**Hand-over note: camera drone for the action-camera customer**

The customer sells action cameras to people who have never flown. They want a ready-to-fly camera quadcopter drone to sell beside them, with its own hand-held transmitter.

- **Volume and cost:** 30,000 sets a year, at a factory cost of no more than 90 dollars a set without the camera.
- **Size:** 350 class, so 350 mm from motor to motor across the diagonal. It may stand 210 mm high at most.
- **Mass:** 950 g at most, ready to fly without the camera.
- **Camera:** 59 x 41 x 25 mm, 60 to 150 g, shutter button on top, sockets at the sides. It goes in and out without tools. It must aim anywhere from level to 40 degrees down; nobody asked to do that in flight. Rotor shake must not show in the picture. On flat ground the camera and whatever holds it stay 10 mm clear.
- **Battery:** the pack they already stock, three-cell lithium polymer, 11.1 V, 2,200 mAh, 34 x 105 x 25 mm, 175 g, with an XT60 plug. It is changed without tools.
- **Flight:** 14 minutes of hover with a 60 g camera. Lift is at least twice the take-off weight with the heaviest camera, because beginners meet gusts. It holds position by itself, and its heading within 5 degrees in hover. Radio range is 500 m.
- **Use:** outdoors in dry weather. A hard landing, taken as 10 g, must break nothing and throw out neither battery nor camera. Whatever a tumble breaks first must be replaceable at home without soldering.
- **Transmitter:** two thumb sticks and a display, running on AA cells, and no larger than 240 x 275 x 75 mm over everything.

The designer's answer:

**What the note asks of the structure**

At its limits the aircraft weighs 0.95 + 0.15 = 1.1 kg, or 10.8 N. Twice that is 21.6 N, so each rotor must give 5.4 N. A 10 g landing puts 108 N on the legs, 17 N on whatever holds the pack and 15 N on whatever holds the heaviest camera.

**Eight-inch propellers, driven directly**

A 350 mm diagonal puts neighbouring rotors 247.5 mm apart. Ten-inch propellers, at 254 mm, would overlap. Nine-inch ones leave 19 mm between discs. At the same speed their torque is (9/8)^5 = 1.8 times as high, which calls for a slower, heavier motor. I take 206 mm propellers of 114 mm pitch, which pass 41 mm apart.

Small brushed motors with gears would be cheap, but they add a gear pair and brushes that wear. A 2212 outrunner of 920 rpm/V carries the propeller on its own bell. Its torque constant is 60/(2π x 920) = 0.0104 N m/A, so 8 A gives the 0.08 N m that the propeller takes at 9,000 rpm. The peak is 0.11 N m, within what 12 A gives, for a minute.

That is 75 W at each shaft. With an assumed figure of merit of 0.65, a disc of this size gives about 5.8 N, or 23 N for four. Hover at 0.9 kg takes about 71 W at the shafts and about 100 W from the pack.

**A motor that can be pressed together safely**

The base is turned aluminium, with both bearing seats cut in one chucking. Two 3 x 7 x 3 mm bearings carry a hardened 3 mm shaft. Lift passes from the bell through its press fit to the shaft, and from a circlip into the lower bearing. The bell is aluminium for low mass, so a separate steel ring carries the magnets' flux.

Drag on a clockwise propeller turns its nut anticlockwise on the stud. Those two rotors therefore get left-hand threads and black nuts, and the other two right-hand threads and bright nuts. The propellers are moulded nylon, which bends in a tumble.

**The shell is the frame**

Carbon plates and tubes under a cover would be light, but they mean two structures and much handwork. At 30,000 a year and this cost, two ABS mouldings with 1.5 mm walls do both jobs. Closed together, an arm is a box 24 mm wide and 27 mm high at its narrowest. Full lift acts 41 mm further out and bends it to about 0.2 MPa if the two halves act as one. Stiffness, moulding and knocks matter more than strength, so vents can be cut freely.

The halves part at one level seam, with 2 degrees of draft on the flanks and a 1.2 mm lip. Seventeen tapping screws close them from below, out of sight. In the upper shell's vents and motor holes, where cavity and core meet, the faces lean 3 degrees.

**Keeping the compass away from the current**

A satellite receiver with a compass likes height. A 40 mm mast would take it to about 220 mm, over the limit. It sits under a low cap behind the centre instead, and the aircraft stands 190 mm high.

The heavy current has to keep away from it. The pack's socket faces the rear door, and its two leads run forward as a close pair under the boards and enter the power board in the nose. Each arm has its own speed controller, plugged to the power board through an XT30 pair. Full throttle takes about 33 A, and the pack can give 25 x 2.2 = 55 A.

**The pack slides in from the tail**

The pack lies on the belly's flat floor, with 2.2 mm of room to swell in width and height, and foam takes up the play. The tray above it is both the bay's roof and the base of the boards. A screwed hatch would need a tool. The door turns on a 2 mm pin, and two hairpin latches moulded into it hook 0.8 mm behind the jambs.

**A camera hung on soft balls**

A motorised mount would level the picture, but it adds motors, sensors and a board that the cost does not allow. The camera slides into a cradle that tilts from 0 to 45 degrees and is clamped by a thumb screw.

The cradle's hanger floats on four hollow silicone balls. At an estimated 1 N/mm each, about 85 g of camera, cradle and hanger resonates at √(4,000/0.085)/2π = 35 Hz. With the heaviest camera, 175 g, it is 24 Hz. The rotors turn at about 92 Hz in hover.

**Legs that come off**

The legs are separate ABS mouldings of I-section, each held by two screws and a peg, so a broken one does not cost a shell. If one foot takes the whole 108 N, the leg bends hardest a little below its root, where the foot is 30 mm further out, at about 9 MPa. Soft feet snap over a bead at the ends.

**The handset**

Four AA cells run down to 0.9 V each give 3.6 V, too little for a 3.3 V supply behind a diode. Six give 5.4 V. They lie side by side in the lower back. One board carries stick units, switches and display, so the case halves hold no wiring except the cell and aerial leads. Every key has a flange behind the case wall and cannot fall out.

**How the pieces are made**

- Shells, tray, door, legs, mount and handset case are moulded ABS. Lenses and the spine panel are moulded PC.
- Base, bell, ring and nut are turned. The shaft is cold-headed, hardened and ground.
- Foam pads and the display's fascia are die-cut.
- Wound stators, magnets, bearings, connectors, receiver, switches and stick units are bought.

**Leads, assembly and service**

Motor, controller and supply plug are soldered together on the bench and go into the arm as one, so nothing is soldered inside the shell. Lamps go in before the motors, then come the tray with the power board, and the flight board on top. The receiver's lead is long enough to plug in with the upper shell held beside the lower. Pack, door, legs, mount and propellers follow. A thin rod through the nut's 2 mm cross hole is all it takes to change a propeller.

**Check against the note**

The model that follows doesn't have the larger battery bay called for below. That bay, the compass correction and the other points left open below hold up its release.

- **Cost:** not costed; it must be priced against the 90 dollars before release. The shell that serves as frame, the hand-set tilt and the sensorless motors serve it.
- **Volume:** met; moulding and turning suit 30,000 sets.
- **350 class and height:** met, 350 mm and 190 mm.
- **Mass:** met on paper with the stocked pack. The aim is 750 g; my tally of pieces comes nearer 830 g, and 930 g with the larger pack proposed under hover time. That would leave only 20 g, so it must be weighed.
- **Camera fit and aim:** met, 0 to 45 degrees. The front legs will show in shots wider than about 85 degrees with the camera level, and the front feet from about 65 degrees with it tilted down. This stays open until the customer names their camera's angle; if it is wider, the front legs must move.
- **Shake:** to be tested.
- **Ground clearance:** met, about 13 mm at the lowest point of the tilt.
- **Battery:** it fits and its change calls for no tool, but its plug sits about 12 mm inside the opening, so the fingers have little room. If a trial shows that they can't part it, the plug needs a pull strap.
- **Hover time:** missed in practice. 24.4 Wh at 100 W is 14.6 minutes, but that empties the pack; keeping a fifth leaves under 12. For 14, take-off mass would have to fall to 0.9 x (11.7/14)^(2/3) = 0.8 kg, but shells, legs and mount weigh only about 250 g and cannot spare 100 g. So a question to the customer: may the pack be half as large again as the one in stock? With its bay it adds about 100 g, hover then takes 100 x (1/0.9)^1.5 = 117 W and lasts 0.8 x 1.5 x 24.4 x 60/117 = 15 minutes, to be tested. The bay can be drawn once the customer has agreed and named the pack's size.
- **Lift:** 23 N is 2.1 times the weight even at 1.1 kg, but on an assumed figure of merit and without the arms' drag in the wash, so it isn't shown; to be tested. If a rotor gives under 5.4 N, propeller or motor must change.
- **Position and heading:** to be tested. I estimate 3 degrees of error in hover, without a sum to show it. At full throttle the leads add about 13 µT at the compass, so 13 x 9/33 = 3.5 µT in hover. Uncorrected, and lying level across the horizontal part of the Earth's field, taken as 20 µT, that would turn the heading by 10 degrees. A beginner's aircraft could then fly off towards people, so the flight board must subtract the leads' field in step with the throttle, by factors still to be measured on the finished aircraft. The error that is left at full throttle is to be tested too.
- **Radio range:** to be tested.
- **Hard landing:** the legs themselves hold by calculation, at 9 MPa where ABS yields at about 40; their screws, the latches, the dampers and the camera catch are to be tested.
- **Dry weather:** met. Pods and vents are open, so rain is excluded.
- **Home repair:** met for propellers and legs, if they break first. A tumble test must show that; an arm that goes before them must be made stronger. A failed motor means opening the shell and replacing its controller too.
- **Transmitter:** met; AA cells, two sticks and a display, in 217 x 249 x 68 mm.

design.py (build123d, millimetres) builds the pieces and their assembly, and ends with product, the parts list, where each made piece names the folder of its shop programs. Its other words: bodies: what moves as one, the first standing still; joins: how the copies of a body hold; joints: a tree, each at 0 in the pose drawn; after: joints that move first; holds_by: the pair that keeps a setting, or hand, or load; loose: taken away before the rest moves; stops: copies that meet at the end of a range; cables: drawn only; order: each copy with the way it comes from, and how far; show: about six seconds of the product at work; limbs: a latch, tab or flap that bends as part of its piece; yearly: how many are made in a year; spec: the ratings, loads, sizes and flows of such a product; drives: what moves each axis; tools: tool points with their payload; balances: it walks, flies, swims or balances; tolerances: datums, sizes and fits that matter, by piece. Part 1 of 4:

FILE: design.py
"""Brushless camera quadcopter of the 350 class, with its transmitter."""

import math
from functools import cache

from build123d import *


# ---- Moulding and screws
SLIGHT_DRAFT, DRAFT, SHELL_DRAFT, SHUT_OFF = 0.6, 1, 2, 3  # degrees; the last where cavity and core meet in an opening
PAST = 2  # each half's bodies run this far past the seam, and are trimmed to it
LIP_H, LIP_PLAY = 1.2, 0.1
SCREW_D, SCREW_L = 2.2, 6.5  # pan head tapping screw for plastics
BOSS_D, CLEAR_D = 4.6, 2.5
WELL_D, WELL_BOSS_D, WELL_FLOOR = 4.8, 7, 2  # screw wells of the lower halves
PILOT_SHARE = 0.8  # of a tapping screw's diameter
CORNER_R, ROOT_R = 0.8, 0.5  # inside corners between walls, and the roots of bosses and ribs

# ---- Airframe. Heights are from the seam; u runs along an arm and v across it.
SEAM_Z = 140  # above the floor
WALL = 1.5
MOTOR_U = 175
ARM_ANGLES = (135, 45, -45, -135)  # rear left, rear right, front right, front left
BLADE_ANGLES = (45, 137, 56, 133)
HANDS = (-1, 1, -1, 1)  # -1: clockwise from above
POD_R, POD_H, POD_DEPTH, POD_HOLE_D = 20, 13, 14, 29.5
# u, half width, half width of the flat crown, height, half width of the flat bottom, depth
ARM_ROWS = [(22, 29.5, 6, 20.5, 11, 20), (50, 24.7, 5, 20.5, 10, 20), (70, 20.4, 5, 19, 9, 18.5), (98, 15.8, 5, 16, 7.5, POD_DEPTH),
            (120, 13.1, 5, 14, 7, POD_DEPTH), (134, 12.2, 5, 13.2, 7, POD_DEPTH), (143, 12.7, 5.6, POD_H, 7.4, POD_DEPTH), (151, 14.6, 7.5, POD_H, 9, POD_DEPTH),
            (160, 17.6, 11, POD_H, 11.5, POD_DEPTH), (168, 19.5, 13.5, POD_H, 13.2, POD_DEPTH), (MOTOR_U, POD_R, 14.2, POD_H, 13.6, POD_DEPTH)]
LOWER_ARM_ROOT = 14  # the lower arms begin inside the belly
# y, half width at the seam, height of the side, ridge (x, z), edge of the spine (x, z), depth
BODY_ROWS = [(-85, 16.5, 5, 11.6, 8, 6, 8.5, 7), (-70, 20.8, 12, 12.3, 17, 6.5, 18, 12), (-56, 23.5, 17.5, 13.4, 23, 7, 24.6, 16.5), (-41, 27.1, 21.6, 15.2, 27, 8.5, 29.3, 18),
             (-26, 31, 22.4, 17.3, 29, 10.4, 32.3, 18), (-12, 35.3, 22.4, 19.2, 30, 10.7, 33.7, 18), (2, 39, 22.4, 20.6, 30.3, 10.7, 34, 18), (14, 39.2, 22.4, 22.5, 30, 10.7, 34, 18),
             (37, 39.2, 22.4, 29.5, 27.5, 10.7, 34, 18), (55, 39.2, 22.4, 35.6, 24.6, 10.7, 33, 14), (68, 39.2, 19, 35.8, 21.2, 10.7, 29.5, 9.5), (83, 39.2, 12, 35.8, 14.2, 10.7, 21, 7)]
BODY_PLAN = [(8, -83), (26, -80), (44, -60), (44, 43), (35.4, 64), (24.5, 69.6), (11, 80.5)]  # trims nose and tail
TAIL_FACET = ((40, 53.5, 21), (12, 79.5, 21), (36.5, 65.5, 4))
WAIST = (52.5, 37, 17.5, 41, 17)  # half width, crown, height, bottom, depth
WAIST_L = 76
WEB_Y = -38
WEB_ROWS = [(14, 38.5, 15, 10), (21, 34.2, 17.5, 13), (31, 30.2, 18.5, 16), (38, 30.8, 17.5, 16), (45.5, 33.3, 15.5, 14.5), (54, 36, 12.5, 12)]  # x, reach, height, depth
PANEL_DEPTH, SEAM_LINE_U, SEAM_LINE_W = 0.35, 133.5, 0.6
OUTER_PANEL = [(55, 27), (67, 11.4), (99, 9.3), (131, 8), (131, 27)]
INNER_PANEL, INNER_STEP = [(83, -24), (95, -9.8), (123, -8.2), (129, -15), (129, -24)], [(87, -24), (97, -12.2), (122, -10.4), (126, -15), (126, -24)]
NOSE_LINE, WEB_LINE = ((13, -55.7), (11, -80)), ((28.4, -42), (44.4, -68.6))
VENT_W, VENT_FLOOR = 2, 4.5  # the vents narrow toward the inside
VENTS = [((155.7, 10.6), (152.4, 12.2)), ((150.8, 9.4), (147.8, 10.8)), ((146.2, 8.4), (143.4, 9.7)), ((160.5, 13.6), (171.5, 16.7))]
RIM_VENT_R, RIM_VENT_W, RIM_VENT_SPAN = 16.7, 1.6, (17, 68)
CHEVRON_U, CHEVRON_SEAT, CHEVRON_TOP = 119, 11.3, 14.6
CHEVRON = [(3.3, 2.4), (0.6, 6), (-2.2, 6), (-2.8, 4.4), (-0.5, 1.8)]
CHEVRON_FLANGE = (8.6, 14.4, 1.1)
WINDOW = [(10.8, -55.7), (16.4, -25.6), (10, -25.6), (6.2, -31.6)]
WINDOW_T, WINDOW_LEDGE = 1.1, 1.8
GATE_PEG_Y, GATE_PEG_Z, GATE_PEG_D = -51.5, 22, 1.5  # under the window, clear of the ledge; it carries the gate's stub
CAP_Y, CAP_D, CAP_SEAT, CAP_TOP = 47.3, 45, 34.6, 50
TONGUE_W, TONGUE_Y, TONGUE_R, TONGUE_T = 7.6, 15.4, 6, 1.5
CAP_BARS, CAP_BAR_L, CAP_ARCS, CAP_ARC_Y, CAP_ARC_SPAN, CAP_RIB = (9, 12.2), 13, (14.6, 17.8), 21, 64, (1.2, 0.3)  # ribs on the cap: bars behind its centre, arcs about CAP_ARC_Y
CAP_SCREW_X, CAP_LEAD_Y, CAP_SLOT = 16.2, 31, (9.5, 4.5)  # the slot passes a six-pole JST SH plug
GPS = (25, 25, 8)
POD_SCREW, ROOT_SCREW_U = (155, 6.3), 55
BODY_SCREWS = [(46, 0, 12), (-46, 0, 12), (9, -72, 13), (-9, -72, 13), (0, 73, 17)]  # x, y, depth of the pilot
LOWER_VENTS_U, LOWER_VENT = (87, 91.5), (2, 6, 9.5)  # width, from v, to v

# ---- Belly, battery, door, switch
BELLY_Z, BELLY_W, BELLY_END, BELLY_R, BELLY_DRAFT = -52, 54, 62, 4, 3
BATTERY, BATTERY_Y, BATTERY_ROOM, PULL_TAB = (34, 105, 25), -4.5, 2.2, (12, 12, 0.4)  # 3S 2200 mAh pack, and its room to swell in width and height
BAY_W, BAY_TOP, BAY_FLOOR = 41, -13, BELLY_Z + WALL
BAY_ROOF = BAY_FLOOR + BATTERY[2] + BATTERY_ROOM
FRONT_PAD, DOOR_PAD, PAD_T, PAD_Z = (28, 18), (10, 16), 6, 13.5  # foam at both ends of the pack, squeezed by 25 to 30%; its middle is PAD_Z above the belly
BAY_PAD, BAY_RIB, BAY_RIB_X = (8, 30, 3), (1.4, 40, 14), BATTERY[0] / 2 + BATTERY_ROOM  # foam strips under the roof and on a rib at each side take up that room
DOOR_W, DOOR_H, DOOR_DEPTH, DOOR_SWING = 45, 39.3, 8, 130
DOOR_AXIS, DOOR_PIN_D, DOOR_PIN_L, KNUCKLE_W, KNUCKLE_R, KNUCKLE_BACK = (-4, -3.2), 2, 24, 14, 2.6, 4.5  # axis: from the belly's rear edge
DOOR_STOP_X, DOOR_STOP_REACH = 12, 10.2  # the leads lie between the two stops
LATCH_Z, LATCH_W, LATCH_T, LATCH_GAP, LATCH_REACH = 29, 11, 1.4, 3.6, 9  # a hairpin spring at each side: its bend is LATCH_REACH inside the bay
LATCH_BARB, LATCH_RAMP, LATCH_PINCH = 0.8, 18, 9  # the barb's hold behind the jamb; degrees of its lead-in, and of the pinch that frees it
SWITCH_X, SWITCH_Z, SWITCH_PITCH, SWITCH_KNOB, SWITCH_TRAVEL = 38, -9.5, 15, 3, 3  # SS12F15
TRAY_Z, TRAY_SCREW, TRAY_W, TRAY_FRONT = -9, (32.5, 19), 34, -48.5
POWER_Z, POWER_T, POWER_W, POWER_SPAN = 0.5, 1.6, 56, (-60, 36)
POWER_SCREWS = [(x, y) for x in (-13, 13) for y in (-45, 31)]
SWITCH_LEAD_AT, FEED_AT = (25, 0), (0, 32)  # two plugs
WIRE_HOLE_D = 1.6
XT30_U, XT30, XT30_PITCH, XT30_PIN_D, XT30_SPAN = 25, (10.2, 5.2), 5, 1.9, (4, 8, 14, 19)  # AMASS XT30PW toward each arm; from its pins to its body, nose, tip and the plug's end
XT60_Y, XT60, XT60_PITCH, XT60_CUPS, XT60_GRIP = 28, (15.6, 8.1, 16), 7.2, 5, 8  # AMASS XT60E-M, fixed above the pack and facing the door
XT60_EARS, XT60_EAR_T, XT60_BOSS_L = 20.5, 2, 5
XT60_Z = BAY_ROOF + WALL + XT60[1] / 2
PIGTAIL_AT, PIGTAIL_D, PIGTAIL_HOLE_D = (2.7, -54), 3.2, 3  # 14 AWG, a close pair that enters the board in the nose, far from the compass
BALANCE_Y, BALANCE_PLUG = 53.5, (12.3, 7.7, 5.7)  # JST XH, four poles
FLIGHT_Z, FLIGHT_T, FLIGHT_W, FLIGHT_PITCH, SOFT_WASHER, WASHER_GAP = 12, 1.2, 46, 26, (5.5, 1), 0.8
BAROMETER_AT, FOAM = (0, -18), (8, 8, 5)
ANTENNA, ANTENNA_Z = (30, 6, 0.4), -3.7
NOSE_RIB_Y, NOSE_RIB_T, NOSE_RIB_ROOT = -68.3, 1.4, -16  # carries the antenna, clear of the battery
SIGNAL_U, FLIGHT_FEED_AT, GPS_PLUG_AT, RADIO_AT = 26.5, (3, 19.5), (0, 13), (19.5, -7.5)  # the flight board's plugs

# ---- In each arm
ESC_Z, ESC_T, ESC_SPAN, ESC_W, ESC_SCREWS = -2.5, 1.2, (70, 147), 18, (75, 143)
ESC_PHASE_U, ESC_PHASE_PITCH, ESC_SUPPLY, ESC_SIGNAL_U, ESC_LAMP_AT = 130.5, 5, (73, 6.2), 81.5, (81, -5.9)
LAMP_LEAD_U, LEAD_PITCH = 104.5, 3.6
LAMP_PIN_PITCH = 1  # JST SH with three poles: plus on pin 1, the switched minus on pin 3
LAMP_U, LAMP_Z, LAMP_T, LAMP_BOARD, LAMP_PITCH = 116, -7, 1, (47, 11), 40
LENS_L, LENS_W, LENS_RIM, LENS_PROUD = 31, 9, 1.2, 1.5
LEG_U, LEG_PAD, LEG_PAD_Z, LEG_SCREW_V, LEG_PEG = 73, (22, 29), -21.5, 10.5, (66.5, 3.4)
LEG_SCREW_D, LEG_SCREW_L, LEG_BOSS_D, LEG_CLEAR_D = 2.9, 9.5, 6, 3.2
LEG_T, LEG_WEB, LEG_FLANGE_T = (14, 8), 2, 3  # thickness at the root and at the foot
LEG_ROWS = [(-22.5, 63.5, 82.5), (-36, 67, 84), (-60, 77, 92), (-90, 90, 102.5), (-118, 101, 111.5), (-131, 104.5, 114)]  # z, inner u, outer u
FOOT_U, FOOT_D, FOOT_H, TENON = 109.2, 20, 9, (6, 4, 6)
BEAD_W, BEAD_H, BEAD_DEPTH = 7, 2, 4.5  # on the tenon; the foot snaps over it

# ---- Motor: a 2212 outrunner of 920 rpm/V. Heights are from its seat.
MOTOR_Z, MOTOR_D = -10, 27.5
MOTOR_HOLES = [(r * math.cos(math.radians(a)), r * math.sin(math.radians(a))) for r, a in ((8, 45), (9.5, 135), (8, 225), (9.5, 315))]  # M3, 16 x 19
MOTOR_SCREW_SEAT, MOTOR_SCREW_L = -12.2, 6
BASE_T, TUBE_D, TUBE_TOP, TUBE_BORE, SHOULDER_D = 4, 9, 20, 6, 11
BASE_VENT_R, BASE_VENT_D = 9.7, 4.2
LEAD_WINDOW_R, LEAD_WINDOW, LEAD_WINDOW_CORNER = 9.3, (5.8, 5.4), 1.6  # the phase wires leave downward through it, and pass under the base's rim
SHAFT_D, BEARING_D, BEARING_W, BEARING_SEAT_D = 3, 7, 3, 6.992  # 683 bearings
STATOR_D, STATOR_Z, STATOR_H, SLOTS, POLES, AIR_GAP = 22, 7.5, 12, 12, 14, 0.3
RING_BORE, RING_Z, RING_TOP = 25.5, 6.5, 21.5
BELL_TOP, BELL_ROOF, BELL_BORE = 26, 23.5, 23
BELL_WINDOWS, BELL_WINDOW_R, BELL_WINDOW_D = 6, 8.7, 5.5
PROP_SEAT_D, PROP_Z = 11, 28.5
JOURNAL_D, JOURNAL_AF, JOURNAL_H, STUD_D, STUD_PITCH, STUD_TOP = 8, 6.8, 6.5, 5, 0.8, 43  # M5
SHIM_T, CLIP_T, CLIP_GROOVE_D, SHAFT_SPAN, SHAFT_PRESS, COLLAR_D = 0.3, 0.6, 2.3, (-2, 29.5), 0.025, 4.2  # DIN 6799 2.3; the shim is picked to leave 0.05 of end play
HUB_D, HUB_H, WAVE_WASHER = 14.5, 8, (10, 5.3, 0.5)  # DIN 137 M5 under each nut, drawn flat
NUT_D, NUT_FLANGE, SPINNER_D, SPINNER_SPAN, SPINNER_OGIVE = 12.5, 2.5, 10.6, (5, 11), (9, 50)  # ogive: radius, degrees
NUT_THREAD, NUT_DRILLED, TOMMY_D, TOMMY_Z = 7.5, 11, 2, 9.5
PROP_PITCH, BLADE_Z, BLADE_CONING, BLADE_LAND, BLADE_CAMBER = 114, 4.8, 2.5, 0.8, 0.045  # 8 x 4.5
# radius, trailing edge, leading edge, thickness, share of the full pitch
BLADE_ROWS = [(3, -2.6, 3.4, 3, 0.04), (10, -1.5, 7.3, 3, 0.24), (16, -1.2, 9.3, 2.8, 0.52), (24, -1.4, 11, 2.5, 0.82), (38, -3.2, 13.3, 2.2, 1), (54, -5.6, 14.5, 1.9, 1),
              (66, -6.4, 14.7, 1.7, 1), (84, -5.1, 12.9, 1.4, 1), (95, -3.1, 10.7, 1.1, 1), (100, -2, 7.4, 1, 1), (103, -1.2, 2.6, 0.9, 1)]

# ---- Camera mount
MOUNT_T, MOUNT_SCREW, MOUNT_BAR, MOUNT_ARM, MOUNT_EYE_D = 2.5, (21, 27), 8, 13, 18
MOUNT_PEG_D, MOUNT_PEG_H, MOUNT_CRANK = 4.2, 6.5, 9  # the plate's ears are cranked up beside the belly
DAMPER_AT, DAMPER_H, DAMPER_D, DAMPER_WALL, DAMPER_NECK, DAMPER_LIP = (40.5, 24), 13, 17, 1, 12, 15  # hollow balls of 30 Shore A, 1 N/mm each
EAR_Z = BELLY_Z - MOUNT_T + MOUNT_CRANK
HANGER_Z, HANGER_PLATE = EAR_Z - DAMPER_H, (52, 32)
TILT_Z, TILT_RANGE, LUG_R, LUG_T, PAD_D, FRICTION_T = -69.5, 45, 7.5, 3.4, 12.5, 1
CAMERA, CAMERA_PLAY, CRADLE_T, CRADLE_DROP = (59, 25, 41), 0.2, 1.8, 9.5  # action camera
SHUTTER_X, SHUTTER_D, SHUTTER_H = -18, 9, 1
CAMERA_PAD, CAMERA_PAD_X, CAMERA_PAD_GAP = (10, 18, 2), 21, 1.2  # foam that presses the camera against the cradle's roof
CATCH_W, CATCH_ROOT, CATCH_BARB, CATCH_BARB_W, CATCH_TAB = 20, -4, 0.7, 10, 9  # a leaf in the cradle's floor, with a tab for the thumb
CATCH_SLIT, CATCH_WAY_H, SHUTTER_SLOT = 1.2, 4, 12  # slits and slot widen toward the rear
CAMERA_Z = -CRADLE_DROP - CRADLE_T - CAMERA[2] / 2  # from the tilt axis

# ---- Transmitter. It lies on its back; y runs from its bottom edge.
TX_AT, TX_SEAM, TX_WALL, TX_DRAFT = (330, -124), 22, 1.8, 3
TX_PLAN = [(103, 0, 22), (108.5, 75, 250), (108.5, 172, 20), (0, 192.4, 150)]  # corners and their radii
TX_FACE, TX_EDGE_R, TX_BACK_R = 38, 7, 9
DECK_Z, DECK = 42, ([(105.6, 56), (105.6, 160), (92, 169)], [(101, 61), (101.5, 147), (92, 152)])
HEAD, HEAD_Z = [(42.5, 140), (42.5, 193.5)], 43.5
SPINE_Z, SPINE = 47, ([(27, 61), (27, 124), (30, 134), (40.6, 148), (40.6, 191.5)], [(19, 64), (19, 124), (21, 134), (31.5, 151), (31.5, 170)])
DASH_Z, DASH = 40, ([(78, 0.9), (93, 12), (93, 48), (81, 58.5)], [(77.5, 1.6), (91.5, 12.5), (91.5, 47.5), (80.5, 57.6)])
HANDLE, HANDLE_GAP, HANDLE_H, GRIP_X = [(80, 173), (51.5, 227.5)], [(57, 173), (43, 215)], 5.5, 38.5
BADGE_Y, BADGE = 183.5, (38, 9)
TX_FOOT_X, TX_FOOT = 79, (12, 3, 7)
TX_SCREWS = [(s * x, y) for s in (-1, 1) for x, y in ((96, 45), (97, 140), (52, 175))]
STICK_X, STICK_Y, STICK_PIVOT, STICK_TOP, STICK_RANGE = 65.3, 115.8, 30.5, 68, 25
STICK_PAD, STICK_PAD_Z, BEZEL, BEZEL_T, BEZEL_SCREW = (33, 28.8), 45, 27.3, 1.8, 19.5
PAD_GROOVES, PAD_GROOVE_PITCH, STICK_TEETH = 2, 2, 8  # across each corner of a stick's pad; round the stick's top
DISH_D, DISH_FLOOR, GATE_W, GATE_R, DOME_R, DOME_ANGLE = 44, 42.6, 29, 9, 17.5, 72
TRIMS = [(-STICK_X, 75, 0), (STICK_X, 75, 0), (-28, 105.5, 90), (28, 105.5, 90)]  # x, y, direction
TRIM_KEY, TRIM_FRAME_Z, TRIM_TOP, TRIM_TRAVEL = (15, 6.6), 44, 47, 1.5
LAMP_Y, LAMP_OVAL = 156, (27, 16.5)
BUTTON_Y, BUTTON_D, BUTTON_RING_D, BUTTON_TOP = 130, 15, 27, 49
SLIDER_Y, SLIDER, SLIDER_WELL, SLIDER_FLOOR, SLIDER_TRAVEL = 94.5, (17.4, 29), (18.6, 41), 45, 5
KEY_X, KEY_YS, KEY_OVAL, KEY_TOP, KEY_TRAVEL = -55.5, (14.8, 24.2, 33.6, 43), (11, 7.4), 42.3, 0.3
PAD_AT, PAD_KEY_D, PAD_RING_D, PAD_TOP, PAD_TILT = (69.5, 28.5), 35, 42, 43, 3
LCD_Y, LCD_WINDOW, LCD = 28.8, (55, 33.5), (61, 40, 5)
FASCIA_X, FASCIA_Y, FASCIA_T = 69.7, (2.4, 56.6), 0.3
SHOULDER_AT, SHOULDER_ANGLE, SHOULDER_Z, SHOULDER_KEY, SHOULDER_REACH = (88.5, 155.4), 28, 27, (13, 6.6), 21.6
AERIAL_Z, AERIAL_ROOT, AERIAL_BASE, AERIAL_TIP, AERIAL_D = 33.8, 191, (54, 18), 247.5, 11.6
AERIAL_SCREW, AERIAL_TONGUE = (21, 182.5), 178
TX_BOARD_Z, TX_BOARD_T = 21.9, 1.6
TX_BOARD_TOP = TX_BOARD_Z + TX_BOARD_T
TX_BOARD_PLAN = [(86, 6), (89, 12), (89, 147), (100, 153), (100, 165), (89, 170.8), (62, 168)]
TX_BOARD_SCREWS = [(s * x, y) for s in (-1, 1) for x, y in ((45, 29), (84, 66), (44, 86), (15, 116), (78, 153))]
TX_FEED, TX_RADIO_AT = (26, 14), (38, 151)
STICK_LEGS, STICK_LEG_D = (6.3, 5), 1.5  # the frame of each stick unit is soldered in by four legs
TACT_BODY, TACT_STEM_D, STEM_TOP, SLIDE_STEM = (6, 6, 3.5), 3.4, 40.5, 2.4
SOCKET_DEPTH, RIB_R, RIB_GRIP, KEY_HUB_D = 3.5, 0.25, 0.1, 7  # crush ribs in the socket of each key
FLANGE_T, FLANGE_W, FLANGE_PLAY = 1.2, 1.3, 0.3  # each key is captive behind the case's wall
SLIDER_SLOT, RETAINER = 7.2, (15.3, 6, 0.25)
CELLS, CELL_D, CELL_L, CELL_PITCH, CELL_Z, CELL_Y = 6, 14.3, 50.3, 15, 9.8, 50  # AA
CELL_BAY, CELL_BAY_TOP, COVER, COVER_T, COVER_SCREW = (91.5, 56.4), 17.2, (96, 78), 1.5, 34.5
COVER_NOTCH = (5, 16)
CONTACT_Y, CONTACT_TAB, CONTACT_BARB, CONTACT_DROP = 27.8, (5, 1), 0.4, 0.7  # each plate's shoulders stop on the bay's rounded corner

UP = (Align.CENTER, Align.CENTER, Align.MIN)
DOWN = (Align.CENTER, Align.CENTER, Align.MAX)
CUT = Mode.SUBTRACT


# ---- Modelling aids
def tan(degrees):
    return math.tan(math.radians(degrees))


def turned(point, degrees):
    c, s = math.cos(math.radians(degrees)), math.sin(math.radians(degrees))
    return (point[0] * c - point[1] * s, point[0] * s + point[1] * c)


def both_sides(half):
    """An outline that is symmetric about x = 0, from its right half."""
    return [*half, *[(-p[0], *p[1:]) for p in reversed(half) if p[0]]]


def four(x, y):
    return [(sx * x, sy * y) for sx in (-1, 1) for sy in (-1, 1)]


def oblong(x0, x1, y0, y1):
    return [(x0, y0), (x1, y0), (x1, y1), (x0, y1)]


def facing_out(places):
    """The places, with those on the left turned half round, so that both sides come out alike."""
    return [Location((x, y, 0), (0, 0, 180 * (x < 0))) for x, y in places]


def on_arms(*points):
    return [turned(p, a) for a in ARM_ANGLES for p in points]


def moved_in(points, z, inset):
    """The corners of a level polygon whose sides are moved in by inset."""
    corners = [Vector(p[0], p[1], z) for p in points]
    if sum(a.cross(b).Z for a, b in zip(corners, corners[1:] + corners[:1])) < 0:
        corners.reverse()
    inward = [Vector(0, 0, 1).cross(b - a).normalized() for a, b in zip(corners, corners[1:] + corners[:1])]
    return [p + (m + n) * (inset / (1 + m.dot(n))) for p, m, n in zip(corners, inward[-1:] + inward, inward)]


def flat(points, z=0, inset=0):
    return Face(Wire.make_polygon(moved_in(points, z, inset)))


def drafted(points, z0, z1, draft, inset=0):
    """A prism on a polygon at z0 whose sides lean in on their way to z1."""
    low, high = moved_in(points, z0, inset), moved_in(points, z1, inset + abs(z1 - z0) * tan(draft))
    sides = [(low[k - 1], low[k], high[k], high[k - 1]) for k in range(len(low))]
    return Solid(Shell([Face(Wire.make_polygon(corners)) for corners in (low, high, *sides)]))


def pin(d, tip, root, mode=Mode.ADD, draft=DRAFT):
    """A boss or cored hole along z at the current places: d across at its tip, wider toward its root."""
    radii = [d / 2, d / 2 + abs(root - tip) * tan(draft)]
    with Locations((0, 0, min(tip, root))):
        if draft:
            Cone(*(radii if tip < root else radii[::-1]), abs(root - tip), align=UP, mode=mode)
        else:
            Cylinder(d / 2, abs(root - tip), align=UP, mode=mode)


def boss(d, tip, root, mode=Mode.ADD, draft=DRAFT, radius=ROOT_R):
    """A boss at the current places that stands on a level face at root, and is blended into it."""
    way, lean = math.copysign(1, tip - root), math.radians(draft)
    leg = radius * tan(45 - draft / 2)
    foot = d / 2 + abs(tip - root) * tan(draft)
    toe, knee = Vector(foot + leg, 0, root), Vector(foot - leg * math.sin(lean), 0, root + way * leg * math.cos(lean))
    corners = [knee, (d / 2, 0, tip), (0, 0, tip), (0, 0, root), toe]
    outline = Wire([*(Edge.make_line(a, b) for a, b in zip(corners, corners[1:])), Edge.make_tangent_arc(toe, (-1, 0, 0), knee)])
    add(Solid.revolve(Face(outline), 360, Axis.Z), mode=mode)


def pilot(mouth, floor, mode=CUT, screw=SCREW_D):
    """The cored hole for a tapping screw."""
    pin(PILOT_SHARE * screw - 2 * abs(floor - mouth) * tan(SLIGHT_DRAFT), floor, mouth, mode, SLIGHT_DRAFT)


def pad(length, width, root, tip, radius=0, mode=Mode.ADD, draft=DRAFT):
    """A drafted block along z at the current places, of this size at its root."""
    block = drafted(oblong(-length / 2, length / 2, -width / 2, width / 2), root, tip, draft)
    add(block.fillet(radius, block.edges().group_by(Axis.Z)[1]) if radius else block, mode=mode)


def blend(builder, radius=ROOT_R):
    """Rounds the creases that the last feature has made."""
    fillet(builder.edges(Select.NEW), radius)


def round_top(body, radius=CORNER_R):
    """The body with the edges of its highest face rounded."""
    return body.fillet(radius, body.faces().sort_by(Axis.Z)[-1].edges())


def spun(points, mode=Mode.ADD):
    """A (radius, z) outline revolved about z."""
    add(Solid.revolve(Plane.XZ * flat(points), 360, Axis.Z), mode=mode)


def eased(rows, stations, level_end=False):
    """The rows at other stations, on curves that pass through them and never overshoot; each with its slopes."""
    rates = [[(q - p) / (b[0] - a[0]) for p, q in zip(a, b)] for a, b in zip(rows, rows[1:])]
    slopes = [rates[0], *([2 * p * q / (p + q) if p * q > 0 else 0 for p, q in zip(a, b)] for a, b in zip(rates, rates[1:])), [1] + [0] * len(rows[0]) if level_end else rates[-1]]
    for station in stations:
        k = max(i for i in range(len(rows) - 1) if i == 0 or rows[i][0] <= station)
        step = rows[k + 1][0] - rows[k][0]
        t, ends = (station - rows[k][0]) / step, list(zip(rows[k], rows[k + 1], slopes[k], slopes[k + 1]))
        yield ([a + (b - a) * t * t * (3 - 2 * t) + step * t * (1 - t) * (p * (1 - t) - q * t) for a, b, p, q in ends],
               [(b - a) * 6 * t * (1 - t) / step + p * (1 - t) * (1 - 3 * t) + q * t * (3 * t - 2) for a, b, p, q in ends])


def spaced(first, last, count):
    return [first + (last - first) * k / (count - 1) for k in range(count)]


def crown(x, half, top, high, side, whole=True):
    """Section of a half shell across x: drafted sides, round shoulders and a flat top. side: 1 above the seam, -1 below."""
    lean, knee = tan(SHELL_DRAFT), 0.6 * (high - PAST) + PAST
    flank = [(half + PAST * lean, -PAST), (half - PAST * lean, PAST), (half - knee * lean, knee), (top + 0.6 * (half - top), high), (top, high)]
    right, left = ([Vector(x, s * y, side * z) for y, z in flank] for s in (1, -1))
    edges = [Edge.make_line(*right[:2]), Edge.make_bezier(*right[1:])]
    if whole:
        return Wire([*edges, Edge.make_line(right[-1], left[-1]), Edge.make_bezier(*left[:0:-1]), Edge.make_line(left[1], left[0]), Edge.make_line(left[0], right[0])])
    back = [right[-1], Vector(x, 0, side * high), Vector(x, 0, -side * PAST), right[0]]
    return Wire([*edges, *(Edge.make_line(a, b) for a, b in zip(back, back[1:]))])


def less(size, slope, inset):
    return size - inset * math.hypot(1, slope)


# ---- The airframe's skin. Each body is given at an inset: 0 is the outside, WALL the room within.
@cache
def arm_body(side, inset):
    k, root = (2, ARM_ROWS[0][0]) if side > 0 else (4, LOWER_ARM_ROOT)
    rows = [(r[0], less(r[1], s[1], inset), r[k], less(r[k + 1], s[k + 1], inset)) for r, s in eased(ARM_ROWS, spaced(root + inset, MOTOR_U, 30), True)]
    beam = Solid.make_loft([crown(*row, side) for row in rows])
    pod = Solid.revolve(Face(crown(*rows[-1], side, whole=False)), 180, Axis((MOTOR_U, 0, 0), (0, 0, -1)))
    return beam.fuse(pod)


def spine_section(row, slope, inset):
    y, half, side_h, *ridges, _ = row
    corners = [Vector(half + PAST * tan(SHELL_DRAFT), -PAST), Vector(half - side_h * tan(SHELL_DRAFT), side_h), Vector(*ridges[:2]), Vector(*ridges[2:]), Vector(0, ridges[3])]
    drifts = [Vector(slope[1], 0), Vector(slope[1], slope[2]), Vector(*slope[3:5]), Vector(*slope[5:7])]
    outward = [Vector(1, 0), *((b - a).normalized().cross(Vector(0, 0, 1)) for a, b in zip(corners, corners[1:]))]
    moved = [p - (m + n) * (inset * math.hypot(1, d.dot((m + n).normalized())) / (1 + m.dot(n))) for p, d, m, n in zip(corners, drifts, outward, outward[1:])]
    return Wire.make_polygon([(x, y, z) for x, z in both_sides([(moved[0].X, -PAST), *((p.X, p.Y) for p in moved[1:])])])


@cache
def fuselage_body(side, inset):
    rows = list(eased(BODY_ROWS, spaced(BODY_ROWS[0][0], BODY_ROWS[-1][0], 25)))
    if side > 0:
        hull = Solid.make_loft([spine_section(r, s, inset) for r, s in rows])
    else:
        hull = Solid.make_loft([crown(r[0], less(r[1], s[1], inset), 0.55 * r[1], less(r[7], s[7], inset), side) for r, s in rows]).rotate(Axis.Z, 90)
    lean = PAST + 1
    hull &= drafted(both_sides(BODY_PLAN), -side * lean, side * 40, SHELL_DRAFT, inset - lean * tan(SHELL_DRAFT))
    for s in (1, -1) if side > 0 else ():
        a, b, c = (Vector(s * x, y, z) for x, y, z in TAIL_FACET)
        hull = hull.split(Plane(a, z_dir=(c - a).cross(b - a) * s).offset(-inset), Keep.BOTTOM)
    return hull


@cache
def skin_bodies(side, inset):
    """The fuselage, then the waist and the two webs beside the nose, which fair the arms into it."""
    k = 1 if side > 0 else 3
    waist = Solid.extrude(Face(crown(inset - WAIST_L / 2, WAIST[0] - inset, WAIST[k], WAIST[k + 1] - inset, side)), (WAIST_L - 2 * inset, 0, 0)).rotate(Axis.Z, 90)
    k = 2 if side > 0 else 3
    rows = eased(WEB_ROWS, spaced(WEB_ROWS[0][0], WEB_ROWS[-1][0] - inset, 12))
    web = Solid.make_loft([crown(r[0], less(r[1], s[1], inset), 3, less(r[k], s[k], inset), side, whole=False) for r, s in rows]).rotate(Axis.Z, 180).translate((0, WEB_Y, 0))
    return [fuselage_body(side, inset), waist, web, web.mirror(Plane.YZ)]


def round_the_arms(shape):
    return [shape.rotate(Axis.Z, a) for a in ARM_ANGLES]


def seam_plate(bodies, z0, z1):
    """The outline that the upper bodies have at the seam, as a plate from z0 to z1."""
    soles = [f for body in bodies for f in body.faces() if f.bounding_box().max.Z < 0.01 - PAST]
    sole = soles[0].fuse(*soles[1:]).faces()[0]
    return Solid.extrude(sole.translate((0, 0, PAST + z0)), (0, 0, z1 - z0))


def airframe_plate(inset, z0, z1):
    inset += PAST * tan(SHELL_DRAFT)
    return seam_plate([*round_the_arms(arm_body(1, inset)), *skin_bodies(1, inset)], z0, z1)


# ---- Shells. Each is its outside less its inside.
ROOT_SCREWS = on_arms((ROOT_SCREW_U, 0))
POD_SCREWS = on_arms(POD_SCREW, (POD_SCREW[0], -POD_SCREW[1]))
SHELL_SCREWS = [*POD_SCREWS, *ROOT_SCREWS, *(p[:2] for p in BODY_SCREWS)]
CAP_SCREWS = [(s * CAP_SCREW_X, CAP_Y) for s in (-1, 1)]
ARMS = [Rotation(0, 0, a) for a in ARM_ANGLES]


def chevron_outline():
    return [*CHEVRON, *[(u, -v) for u, v in reversed(CHEVRON)]]


def seam_line(a, b):
    """The strip of a seam's width between two points."""
    along = Vector(b) - Vector(a)
    side = along.cross(Vector(0, 0, 1)).normalized() * (SEAM_LINE_W / 2)
    return [(p.X, p.Y) for p in (Vector(a) - side, Vector(b) - side, Vector(b) + side, Vector(a) + side)]


def tongue_outline():
    """The cap's tongue: a strap that ends in an octagon."""
    r, short = TONGUE_R, TONGUE_R * 0.48
    return both_sides([(short, TONGUE_Y - 0.9 * r), (r, TONGUE_Y - short * 0.6), (r, TONGUE_Y + short * 0.5), (TONGUE_W / 2, TONGUE_Y + 0.7 * r), (TONGUE_W / 2, CAP_Y - CAP_D / 2 + WALL - 0.2)])


def rim_vent():
    """One curved slot in a pod's rim. Its sides and both its ends lean, as cavity and core meet in it."""
    (start, end), high, floor = RIM_VENT_SPAN, RIM_VENT_W / 2, POD_H - 5
    low = high - (POD_H + 1 - floor) * tan(SHUT_OFF)
    section = Plane.XZ * flat([(RIM_VENT_R - low, floor), (RIM_VENT_R + low, floor), (RIM_VENT_R + high, POD_H + 1), (RIM_VENT_R - high, POD_H + 1)])
    slot = Solid.revolve(section, end - start + 2, Axis.Z).rotate(Axis.Z, start - 1)
    for angle, side in ((start, 1), (end, -1)):
        slot = slot.split(Plane((0, 0, POD_H), z_dir=Vector(0, side, tan(SHUT_OFF)).rotate(Axis.Z, angle)))
    return slot


@cache
def upper_arm_outside(rear):
    """One upper arm with its sunk side panels, cross seam, vents and openings."""
    with BuildPart() as marks:
        add(drafted(OUTER_PANEL, 4, 25, -DRAFT))
        if rear:
            add(drafted(INNER_PANEL, 4, 25, -DRAFT))
        with Locations((SEAM_LINE_U, 0, 4)):
            Box(SEAM_LINE_W, 40, 20, align=UP)
        add(arm_body(1, PANEL_DEPTH), mode=CUT)
    with BuildSketch(Plane.XY.offset(POD_H + 1)) as vents:
        for a, b in VENTS:
            for s in (1, -1):
                SlotCenterPoint(((a[0] + b[0]) / 2, s * (a[1] + b[1]) / 2), (b[0], s * b[1]), VENT_W)
    with BuildPart() as arm:
        add(arm_body(1, 0))
        add(marks.part, mode=CUT)
        if rear:
            add(drafted(INNER_STEP, 5, 25, -DRAFT) - arm_body(1, 1.7 * PANEL_DEPTH), mode=CUT)
        extrude(vents.sketch, amount=POD_H + 1 - VENT_FLOOR, dir=(0, 0, -1), taper=SHUT_OFF, mode=CUT)
        with Locations((MOTOR_U, 0, 0)):
            add([rim_vent(), rim_vent().mirror(Plane.XZ)], mode=CUT)
            pin(POD_HOLE_D, POD_H - 3, POD_H + 1, CUT, SHUT_OFF)
        with Locations((CHEVRON_U, 0, 0)):
            add(drafted(chevron_outline(), CHEVRON_SEAT - 0.5, 17, -DRAFT, -0.1), mode=CUT)
    return arm.part


@cache
def upper_outside():
    rear, front = upper_arm_outside(True).rotate(Axis.Z, ARM_ANGLES[0]), upper_arm_outside(False).rotate(Axis.Z, ARM_ANGLES[2])
    with BuildPart() as outside:
        add([rear, rear.mirror(Plane.YZ), front, front.mirror(Plane.YZ), *skin_bodies(1, 0)])
        with Locations((0, CAP_Y, 0)):
            pin(CAP_D - 0.6, CAP_SEAT, 20, draft=SHELL_DRAFT)
        add(drafted(tongue_outline(), CAP_SEAT - 1.5, CAP_SEAT, 0, -0.6))
        add(drafted(both_sides(WINDOW), 15, 40, 0, -0.15) - fuselage_body(1, WINDOW_T), mode=CUT)
        add(drafted(both_sides(WINDOW), 34, 18, SHUT_OFF, WINDOW_LEDGE - 0.3), mode=CUT)
        with Locations(*CAP_SCREWS):
            pin(CLEAR_D, CAP_SEAT - WALL - 0.5, CAP_SEAT + 1, CUT, 0)
        with Locations((0, CAP_LEAD_Y)):
            pad(*CAP_SLOT, CAP_SEAT - 3, CAP_SEAT + 1, 1, CUT, -SHUT_OFF)
        nose = drafted(seam_line(*NOSE_LINE), 8, 26, -SLIGHT_DRAFT) - fuselage_body(1, PANEL_DEPTH)
        web = drafted(seam_line(*WEB_LINE), 5, 22, -SLIGHT_DRAFT).cut(arm_body(1, PANEL_DEPTH).rotate(Axis.Z, ARM_ANGLES[2]), skin_bodies(1, PANEL_DEPTH)[2], fuselage_body(1, 0))
        add([nose, nose.mirror(Plane.YZ), web, web.mirror(Plane.YZ)], mode=CUT)
        split(bisect_by=Plane.XY)
    return outside.part


@cache
def upper_inside():
    with BuildPart() as arm:
        add(arm_body(1, WALL))
        with Locations((CHEVRON_U, 0, 0)):
            pad(CHEVRON_FLANGE[0] + 1, 30, 18, CHEVRON_SEAT, mode=CUT)
    hull, *fairings = skin_bodies(1, WALL)
    shoulders = [hull.edges().sort_by_distance((s * (BODY_ROWS[4][1] - 2 * WALL), BODY_ROWS[4][0], BODY_ROWS[4][2] - WALL))[0] for s in (-1, 1)]
    with BuildPart() as inside:
        add([*round_the_arms(arm.part), hull.fillet(CORNER_R, shoulders), *fairings])
        with Locations((0, CAP_Y, 0)):
            pin(CAP_D - 0.6 - 2 * WALL, CAP_SEAT - WALL, 20, draft=SHELL_DRAFT)
        fillet(inside.faces().sort_by(Axis.Z)[-1].edges(), CORNER_R)
        add(drafted(both_sides(WINDOW), 15, 40, 0, -1.2) - fuselage_body(1, WINDOW_T + 1.2), mode=CUT)
        add(airframe_plate(WALL / 2 - LIP_PLAY / 2, -1, LIP_H + LIP_PLAY))
        with Locations(*facing_out(SHELL_SCREWS)):
            pin(BOSS_D, 0, 32, CUT, SLIGHT_DRAFT)
        fillet(inside.edges(Select.NEW).filter_by(lambda edge: edge.center().Z > 2 * LIP_H), ROOT_R)
        for places, depth in ((POD_SCREWS, POD_H - WALL), (ROOT_SCREWS, 17), *(([p[:2]], p[2]) for p in BODY_SCREWS)):
            with Locations(*places):
                pilot(-1, depth, Mode.ADD)
    return inside.part


def make_upper_shell():
    with BuildPart() as shell:
        add(upper_outside())
        add(upper_inside(), mode=CUT)
    return shell.part


BELLY_EDGE = Location((0, BELLY_END, BELLY_Z), (-BELLY_DRAFT, 0, 0))  # the door's frame: y out of the rear wall, z up along it
MOUNT_PEG = (0, -DAMPER_AT[1])
DOOR_HINGE = (BELLY_EDGE * Location((0, *DOOR_AXIS))).position
SWITCH_SCREWS = [(SWITCH_X, s * SWITCH_PITCH / 2) for s in (-1, 1)]
LEG_SCREWS = [(LEG_U, s * LEG_SCREW_V) for s in (-1, 1)]
LEG_BITE = LEG_SCREW_L - LEG_FLANGE_T
LAMP_SCREWS = [(LAMP_U + s * LAMP_PITCH / 2, 0) for s in (-1, 1)]
MOTOR_SCREWS = [(MOTOR_U + x, y) for x, y in MOTOR_HOLES]


@cache
def belly_body(inset):
    with BuildPart() as belly:
        grow = 2 * (-BELLY_Z + PAST) * tan(BELLY_DRAFT) - 2 * inset
        pad(BELLY_W + grow, 2 * BELLY_END + grow, PAST, BELLY_Z + inset, BELLY_R - inset, draft=BELLY_DRAFT)
        fillet(belly.faces().sort_by(Axis.Z)[0].edges(), 3 - inset)
    return belly.part


@cache
def lower_arm_body(inset):
    """One lower arm with the pad that its leg stands on."""
    with BuildPart() as arm:
        add(arm_body(-1, inset))
        with Locations((LEG_U, 0, 0)):
            pad(*(size + 2 - 2 * inset for size in LEG_PAD), -10, LEG_PAD_Z + inset, 6 - inset, draft=5)
        fillet(arm.faces().sort_by(Axis.Z)[0].edges() if inset else arm.edges(Select.NEW), CORNER_R)
    return arm.part


def belly_on(bodies, radius):
    """The belly, blended into these bodies."""
    with BuildPart() as hull:
        add(bodies)
        add(belly_body(0))
        fillet(hull.edges(Select.NEW).filter_by(lambda edge: edge.center().Z < PAST - 0.01), radius)
    return hull.part


def bay_opening(reach):
    """The battery's way through the rear wall."""
    return Solid.make_box(BAY_W, reach, BAY_TOP - BAY_FLOOR, Plane((-BAY_W / 2, BELLY_END - 3, BAY_FLOOR)))


def hinge_bore(side, reach):
    """The pin's hole in one hinge lug."""
    return Solid.make_cylinder(DOOR_PIN_D / 2 - 0.01, reach, Plane(DOOR_HINGE, z_dir=(side, 0, 0)))


@cache
def lower_outside():
    with BuildPart() as arm:
        add(lower_arm_body(0))
        with Locations((LAMP_U, 0, 0)):
            pad(LENS_L + 0.4, LENS_W + 0.4, -POD_DEPTH - 1, -POD_DEPTH + WALL + 1, LENS_W / 2 - 0.2, CUT)
        with Locations(*MOTOR_SCREWS):
            pin(6.2, MOTOR_SCREW_SEAT, -POD_DEPTH - 1, CUT)
            pin(3.3, MOTOR_Z + 0.5, MOTOR_SCREW_SEAT, CUT, 0)
        with Locations((MOTOR_U, 0, 0)), PolarLocations(BASE_VENT_R, 4):  # the wash passes down through the motor, and rain drains
            pin(BASE_VENT_D - 0.2, -POD_DEPTH + WALL + 0.5, -POD_DEPTH - 1, CUT)
        with Locations(*[(u, s * sum(LOWER_VENT[1:]) / 2) for u in LOWER_VENTS_U for s in (-1, 1)]):
            pad(LOWER_VENT[0], LOWER_VENT[2] - LOWER_VENT[1] + 1, -19, -11, 0.7, CUT, SHELL_DRAFT)
        with Locations(*LEG_SCREWS):
            pilot(LEG_PAD_Z - 1, LEG_PAD_Z + LEG_BITE + 1, screw=LEG_SCREW_D)
        with Locations((LEG_PEG[0], 0)):
            pin(LEG_PEG[1] + 0.2, LEG_PAD_Z + WALL + 0.5, LEG_PAD_Z - 1, CUT, 0)
    with BuildPart() as outside:
        hull, *fairings = skin_bodies(-1, 0)
        add([belly_on(round_the_arms(arm.part), 1.5 * CORNER_R), belly_on([hull], CORNER_R), *fairings])
        split(bisect_by=Plane.XY, keep=Keep.BOTTOM)
        add(airframe_plate(WALL / 2 + LIP_PLAY / 2, -0.5, LIP_H))
        with Locations(MOUNT_PEG):
            pin(MOUNT_PEG_D - 0.2, BELLY_Z - MOUNT_PEG_H, BELLY_Z + 0.5)
        with BuildPart(mode=Mode.PRIVATE) as lug:
            with Locations((0, DOOR_HINGE.Y, 0)):
                pad(5, 2 * KNUCKLE_R + 0.2, BELLY_Z + 1, DOOR_HINGE.Z - KNUCKLE_R)
            fillet(lug.faces().sort_by(Axis.Z)[0].edges().filter_by(Axis.X), KNUCKLE_R - 0.3)
        with Locations(*[(s * (KNUCKLE_W / 2 + 2.8), 0) for s in (-1, 1)]):
            add(lug.part)
        add([hinge_bore(1, 20), hinge_bore(-1, 20), bay_opening(20)], mode=CUT)
        with Locations(*SHELL_SCREWS):
            pin(WELL_D, -WELL_FLOOR, -25, CUT, SLIGHT_DRAFT)
            pin(CLEAR_D, 0.5, -WELL_FLOOR, CUT, 0)
        with Locations(*four(*MOUNT_SCREW)):
            pilot(BELLY_Z - 1, BELLY_Z + SCREW_L)
        with Locations((SWITCH_X, 0)):
            pad(SWITCH_KNOB + 1.4, SWITCH_KNOB + 1.4 + SWITCH_TRAVEL, -20, -WAIST[4] + WALL + 0.5, 0.6, CUT)
    return outside.part


def board_bosses(room, places, top):
    """Bosses for a board's screws, left standing in the room inside an arm."""
    with Locations(*places):
        pin(BOSS_D, top, LEG_PAD_Z, CUT, SLIGHT_DRAFT)
        blend(room)
        pilot(top + 1, max(top - 8, -POD_DEPTH + 1), Mode.ADD)


@cache
def lower_inside():
    with BuildPart() as arm:
        add(lower_arm_body(WALL))
        with Locations(*MOTOR_SCREWS):
            pin(9, MOTOR_Z, -POD_DEPTH, CUT)
        blend(arm)
        with Locations((MOTOR_U, 0, 0)), PolarLocations(16.8, 3, -90, 270):
            pad(8.6, 1.2, -POD_DEPTH, MOTOR_Z - 0.2, mode=CUT)
        with Locations(*[(u, v + math.copysign(1.5, v)) for u, v in LEG_SCREWS]):  # bosses, joined to the pad's wall
            pad(LEG_BOSS_D + 0.3, LEG_BOSS_D + 3.3, LEG_PAD_Z, LEG_PAD_Z + LEG_BITE + 2.2, LEG_BOSS_D / 2 - 0.2, CUT)
        blend(arm)
        board_bosses(arm, [(ESC_SCREWS[1], 0)], ESC_Z)
        board_bosses(arm, LAMP_SCREWS, LAMP_Z)
        with Locations(POD_SCREW, (POD_SCREW[0], -POD_SCREW[1])):
            pin(WELL_BOSS_D, 0, -25, CUT, SLIGHT_DRAFT)
        blend(arm)
    with BuildPart() as inside:
        add([*round_the_arms(arm.part), *skin_bodies(-1, WALL), belly_body(WALL)])
        board_bosses(inside, on_arms((ESC_SCREWS[0], 0)), ESC_Z)
        with Locations(*ROOT_SCREWS, *(p[:2] for p in BODY_SCREWS if p[1] > NOSE_RIB_Y)):
            pin(WELL_BOSS_D, 0, -25, CUT, SLIGHT_DRAFT)
        blend(inside)
        for places, top in ((four(*TRAY_SCREW), TRAY_Z), (SWITCH_SCREWS, SWITCH_Z)):
            with Locations(*places):
                pin(BOSS_D, top, -22, CUT)
                blend(inside)
                pilot(top + 1, top - 6.5, Mode.ADD)
        with Locations(*four(BELLY_W / 2, MOUNT_SCREW[1])):  # bosses for the mount, whose round noses guide the battery
            pad(BELLY_W - BATTERY[0] - BATTERY_ROOM, BOSS_D + 0.2, BELLY_Z, BELLY_Z + SCREW_L + 1.2, BOSS_D / 2 - 0.2, CUT)
        blend(inside)
        with Locations(*[(s * (BAY_RIB_X + BAY_RIB[0] / 2), 0) for s in (-1, 1)]):
            pad(*BAY_RIB[:2], BELLY_Z, BELLY_Z + BAY_RIB[2], mode=CUT, draft=SLIGHT_DRAFT)
        blend(inside)
        with Locations((0, NOSE_RIB_Y)):
            pad(ANTENNA[0] + 2, NOSE_RIB_T, NOSE_RIB_ROOT, 0, mode=CUT, draft=SLIGHT_DRAFT)
        blend(inside)
        with Locations(*(p[:2] for p in BODY_SCREWS if p[1] < NOSE_RIB_Y)):  # the rib ties these two
            pin(WELL_BOSS_D, 0, -25, CUT, SLIGHT_DRAFT)
    return inside.part


def make_lower_shell():
    with BuildPart() as shell:
        add(lower_outside())
        add(lower_inside(), mode=CUT)
    return shell.part


# ---- On the upper shell
def spine_height(y):
    return next(eased(BODY_ROWS, [y]))[0][6]


def make_spine_window():
    with BuildPart() as window:
        add(fuselage_body(1, -0.1))
        add(drafted(both_sides(WINDOW), 15, 40, 0), mode=Mode.INTERSECT)
        add(fuselage_body(1, WINDOW_T), mode=CUT)
        with Locations((0, GATE_PEG_Y)):
            pin(GATE_PEG_D, GATE_PEG_Z, spine_height(GATE_PEG_Y) - WINDOW_T / 2, draft=SHELL_DRAFT)
    return window.part


def make_chevron_lens():
    with BuildPart() as lens:
        pad(*CHEVRON_FLANGE[:2], CHEVRON_SEAT, CHEVRON_SEAT - CHEVRON_FLANGE[2], 1.5)
        add(drafted(chevron_outline(), CHEVRON_SEAT, CHEVRON_TOP, DRAFT))
        chamfer(lens.faces().sort_by(Axis.Z)[-1].edges(), 0.5)
    return lens.part


@cache
def cap_dome(inset):
    with BuildPart() as dome:
        with Locations((0, CAP_Y, 0)):
            pad_r, height = CAP_D / 2 - inset, CAP_TOP - inset - CAP_SEAT
            pin(2 * (pad_r - height * tan(SHELL_DRAFT)), CAP_TOP - inset, CAP_SEAT, draft=SHELL_DRAFT)
        fillet(dome.faces().sort_by(Axis.Z)[-1].edges(), 5 - inset)
    return dome.part

def make_cap():
    with BuildPart() as cap:
        add(cap_dome(0))
        add(drafted(tongue_outline(), CAP_SEAT, CAP_SEAT + TONGUE_T, 3))
        with Locations(*[(0, CAP_Y + y) for y in CAP_BARS]):
            pad(CAP_BAR_L, CAP_RIB[0], CAP_TOP, CAP_TOP + CAP_RIB[1], 0.5)
        with BuildSketch(Plane.XY.offset(CAP_TOP)):
            for radius in CAP_ARCS:
                SlotArc(Edge.make_circle(radius, Plane((0, CAP_ARC_Y)), 90 - CAP_ARC_SPAN / 2, 90 + CAP_ARC_SPAN / 2), CAP_RIB[0])
        extrude(amount=CAP_RIB[1])
        add(cap_dome(WALL), mode=CUT)
        with Locations(*CAP_SCREWS):
            pin(BOSS_D, CAP_SEAT, CAP_TOP - 1, draft=SLIGHT_DRAFT)
            pilot(CAP_SEAT, CAP_TOP - WALL - 0.5)
    return cap.part


def make_satellite_receiver():
    with BuildPart() as unit:
        Box(GPS[0], GPS[1], GPS[2] - 4, align=UP)
        Box(GPS[0] - 4, GPS[1] - 4, GPS[2], align=UP)
    return unit.part


# ---- Motor and propeller
def make_motor_base():
    with BuildPart() as base:
        rim, seat, bore = MOTOR_D / 2, BEARING_SEAT_D / 2, TUBE_BORE / 2
        spun([(seat + 0.3, 0), (rim - 0.4, 0), (rim, 0.4), (rim, BASE_T - 0.4), (rim - 0.4, BASE_T), (SHOULDER_D / 2, BASE_T), (SHOULDER_D / 2, STATOR_Z), (TUBE_D / 2, STATOR_Z),
              (TUBE_D / 2, TUBE_TOP - 0.3), (TUBE_D / 2 - 0.3, TUBE_TOP), (seat + 0.3, TUBE_TOP), (seat, TUBE_TOP - 0.3), (seat, TUBE_TOP - BEARING_W), (bore, TUBE_TOP - BEARING_W),
              (bore, BEARING_W), (seat, BEARING_W), (seat, 0.3)])
        with Locations(*MOTOR_HOLES):
            Cylinder(3 / 2, BASE_T, align=UP, mode=CUT)
        with PolarLocations(BASE_VENT_R, 3, -90, 270):
            Cylinder(BASE_VENT_D / 2, BASE_T, align=UP, mode=CUT)
        with Locations((-LEAD_WINDOW_R, 0)):
            pad(*LEAD_WINDOW, 0, BASE_T, LEAD_WINDOW_CORNER, CUT, 0)
    return base.part


def make_stator_core():
    with BuildPart() as core:
        with BuildSketch(Plane.XY.offset(STATOR_Z)):
            Circle(STATOR_D / 2)
            Circle(STATOR_D / 2 - 0.8, mode=CUT)
            with PolarLocations(STATOR_D / 2, SLOTS, 180 / SLOTS):
                Rectangle(3, 1.5, mode=CUT)
            with PolarLocations(8, SLOTS):
                Rectangle(5, 1.4)
            Circle(6)
            Circle(TUBE_D / 2 + 0.02, mode=CUT)
        extrude(amount=STATOR_H)
    return core.part


def make_stator_winding():
    with BuildPart() as coil:
        with BuildSketch(Plane.YZ.offset(6.4)):
            with Locations((0, STATOR_Z + STATOR_H / 2)):
                SlotOverall(STATOR_H + 3.6, 3.3, rotation=90)
                Rectangle(1.4, STATOR_H, mode=CUT)
        extrude(amount=3.6)
    with BuildPart() as winding:
        with PolarLocations(0, SLOTS):
            add(coil.part)
    return winding.part


def make_magnet_set():
    with BuildPart() as magnets:
        with BuildSketch(Plane.XY.offset(STATOR_Z)):
            Circle(RING_BORE / 2 - 0.02)
            Circle(STATOR_D / 2 + AIR_GAP, mode=CUT)
            with PolarLocations(RING_BORE / 2, POLES):
                Rectangle(5, 1, mode=CUT)
        extrude(amount=STATOR_H)
        with Locations((0, 0, RING_Z + 0.2)):  # the cage that spaces the magnets; its fingers are left out
            add(make_ring(RING_BORE - 0.1, STATOR_D + 2 * AIR_GAP + 0.1, STATOR_Z - RING_Z - 0.2))
    return magnets.part


def make_flux_ring():
    with BuildPart() as ring:
        outer, inner = MOTOR_D / 2, RING_BORE / 2
        spun([(inner, RING_Z), (outer, RING_Z), (outer, RING_TOP), (inner + 0.3, RING_TOP), (inner, RING_TOP - 0.3)])
    return ring.part


SHAFT_HOLE_TOP = SHAFT_SPAN[1] + 1.2
STUD_Z = PROP_Z + JOURNAL_H


def make_bell():
    with BuildPart() as bell:
        rim, spigot, low, hole = MOTOR_D / 2, RING_BORE / 2 - 0.02, STATOR_Z + STATOR_H, SHAFT_D / 2
        spun([(0, SHAFT_HOLE_TOP + hole * tan(20)), (hole, SHAFT_HOLE_TOP), (hole, BELL_ROOF + 0.3), (hole + 0.3, BELL_ROOF),
              (BELL_BORE / 2, BELL_ROOF), (BELL_BORE / 2, low), (spigot - 0.3, low), (spigot, low + 0.3), (spigot, RING_TOP), (rim, RING_TOP),
              (rim, BELL_TOP - 1.2), (rim - 1.2, BELL_TOP), (PROP_SEAT_D / 2, BELL_TOP), (PROP_SEAT_D / 2, PROP_Z), (JOURNAL_D / 2, PROP_Z), (JOURNAL_D / 2, STUD_Z - 0.4),
              (JOURNAL_D / 2 - 0.4, STUD_Z), (STUD_D / 2, STUD_Z), (STUD_D / 2, STUD_TOP - 0.5), (STUD_D / 2 - 0.5, STUD_TOP), (0, STUD_TOP)])
        with Locations((0, 0, BELL_ROOF)), PolarLocations(BELL_WINDOW_R, BELL_WINDOWS):
            Cylinder(BELL_WINDOW_D / 2, 4, align=UP, mode=CUT)
        with Locations(*[(0, s * (JOURNAL_AF / 2 + 1), PROP_Z) for s in (-1, 1)]):  # flats that drive the propeller
            Box(JOURNAL_D, 2, JOURNAL_H, align=UP, mode=CUT)
    return bell.part


CLIP_Z = -SHIM_T - CLIP_T


def make_motor_shaft():
    with BuildPart() as shaft:
        r, (low, high), fat, groove = SHAFT_D / 2, SHAFT_SPAN, (SHAFT_D + SHAFT_PRESS) / 2, CLIP_GROOVE_D / 2
        spun([(0, low), (r - 0.3, low), (r, low + 0.3), (r, CLIP_Z - 0.05), (groove, CLIP_Z - 0.05), (groove, CLIP_Z + CLIP_T + 0.05), (r, CLIP_Z + CLIP_T + 0.05), (r, TUBE_TOP),
              (COLLAR_D / 2, TUBE_TOP), (COLLAR_D / 2, BELL_ROOF), (fat, BELL_ROOF), (fat, high - 0.3), (fat - 0.3, high), (0, high)])
    return shaft.part


def make_ring(outer, inner, height):
    with BuildPart() as ring:
        Cylinder(outer / 2, height, align=UP)
        Cylinder(inner / 2, height, align=UP, mode=CUT)
    return ring.part


def make_circlip():
    with BuildPart() as clip:
        add(make_ring(6, CLIP_GROOVE_D, CLIP_T))
        with Locations((2, 0, 0)):
            Box(4, 1.95, CLIP_T, align=UP, mode=CUT)
    return clip.part


def blade_line(row, hand):
    """A function that gives the blade's middle line and half thickness, from leading edge (0) to trailing edge (1)."""
    radius, trail, lead, thick, share = row
    rise = share * (lead - trail) * PROP_PITCH / (2 * math.pi * radius)
    level = BLADE_Z + BLADE_CONING * (radius / BLADE_ROWS[-1][0]) ** 2

    def at(s):
        z = level + rise * (0.5 - s) + BLADE_CAMBER * (lead - trail) * (4 * s * (1 - s) - 0.5)
        return Vector(radius, hand * (lead + (trail - lead) * s), z), Vector(0, 0, (BLADE_LAND + (thick - BLADE_LAND) * math.sin(math.pi * s ** 0.7)) / 2)

    return at


BLADE_STATIONS = [3, 7, 11, 16, 22, 29, 37, 45, 54, 63, 72, 80, 87, 92, 96, 99, 101.3, 103]


def blade_rows():
    return [row for row, _ in eased(BLADE_ROWS, BLADE_STATIONS)]


def make_propeller(hand):
    sections = []
    for row in blade_rows():
        line = [blade_line(row, hand)(s) for s in (0, 0.12, 0.3, 0.5, 0.75, 1)]
        back, face = [p + t for p, t in line], [p - t for p, t in line]
        sections.append(Wire([Edge.make_spline(back), Edge.make_line(back[-1], face[-1]), Edge.make_spline(face[::-1]), Edge.make_line(face[0], back[0])]))
    with BuildPart() as propeller:
        Cylinder(HUB_D / 2, HUB_H, align=UP)
        chamfer(propeller.edges().filter_by(GeomType.CIRCLE), 0.3)
        with PolarLocations(0, 2):
            add(Solid.make_loft(sections))
        with BuildSketch():
            Circle(JOURNAL_D / 2 + 0.08)
            Rectangle(JOURNAL_D + 1, JOURNAL_AF + 0.16, mode=Mode.INTERSECT)
        extrude(amount=HUB_H, mode=CUT)
    return propeller.part


OGIVE_CENTRE = SPINNER_D / 2 - SPINNER_OGIVE[0]
OGIVE_END = tuple(a + b for a, b in zip((OGIVE_CENTRE, SPINNER_SPAN[1]), turned((SPINNER_OGIVE[0], 0), SPINNER_OGIVE[1])))
TIP_R = OGIVE_END[0] / math.cos(math.radians(SPINNER_OGIVE[1]))
NUT_H = SPINNER_SPAN[1] - OGIVE_CENTRE * tan(SPINNER_OGIVE[1]) + TIP_R


def make_propeller_nut():
    radius, core = SPINNER_D / 2, (STUD_D - STUD_PITCH) / 2
    with BuildPart() as nut:
        with BuildSketch(Plane.XZ):
            with BuildLine():
                Polyline((radius, SPINNER_SPAN[1]), (radius, SPINNER_SPAN[0]), (NUT_D / 2, NUT_FLANGE), (NUT_D / 2, 0), (STUD_D / 2, 0), (STUD_D / 2, NUT_THREAD), (core, NUT_THREAD),
                         (core, NUT_DRILLED), (0, NUT_DRILLED + core * tan(20)), (0, NUT_H))
                RadiusArc((0, NUT_H), OGIVE_END, TIP_R)
                RadiusArc(OGIVE_END, (radius, SPINNER_SPAN[1]), SPINNER_OGIVE[0])
            make_face()
        revolve(axis=Axis.Z)
        with Locations((0, 0, TOMMY_Z)):  # for a tommy bar
            Cylinder(TOMMY_D / 2, NUT_D, rotation=(0, 90, 0), mode=CUT)
    return nut.part
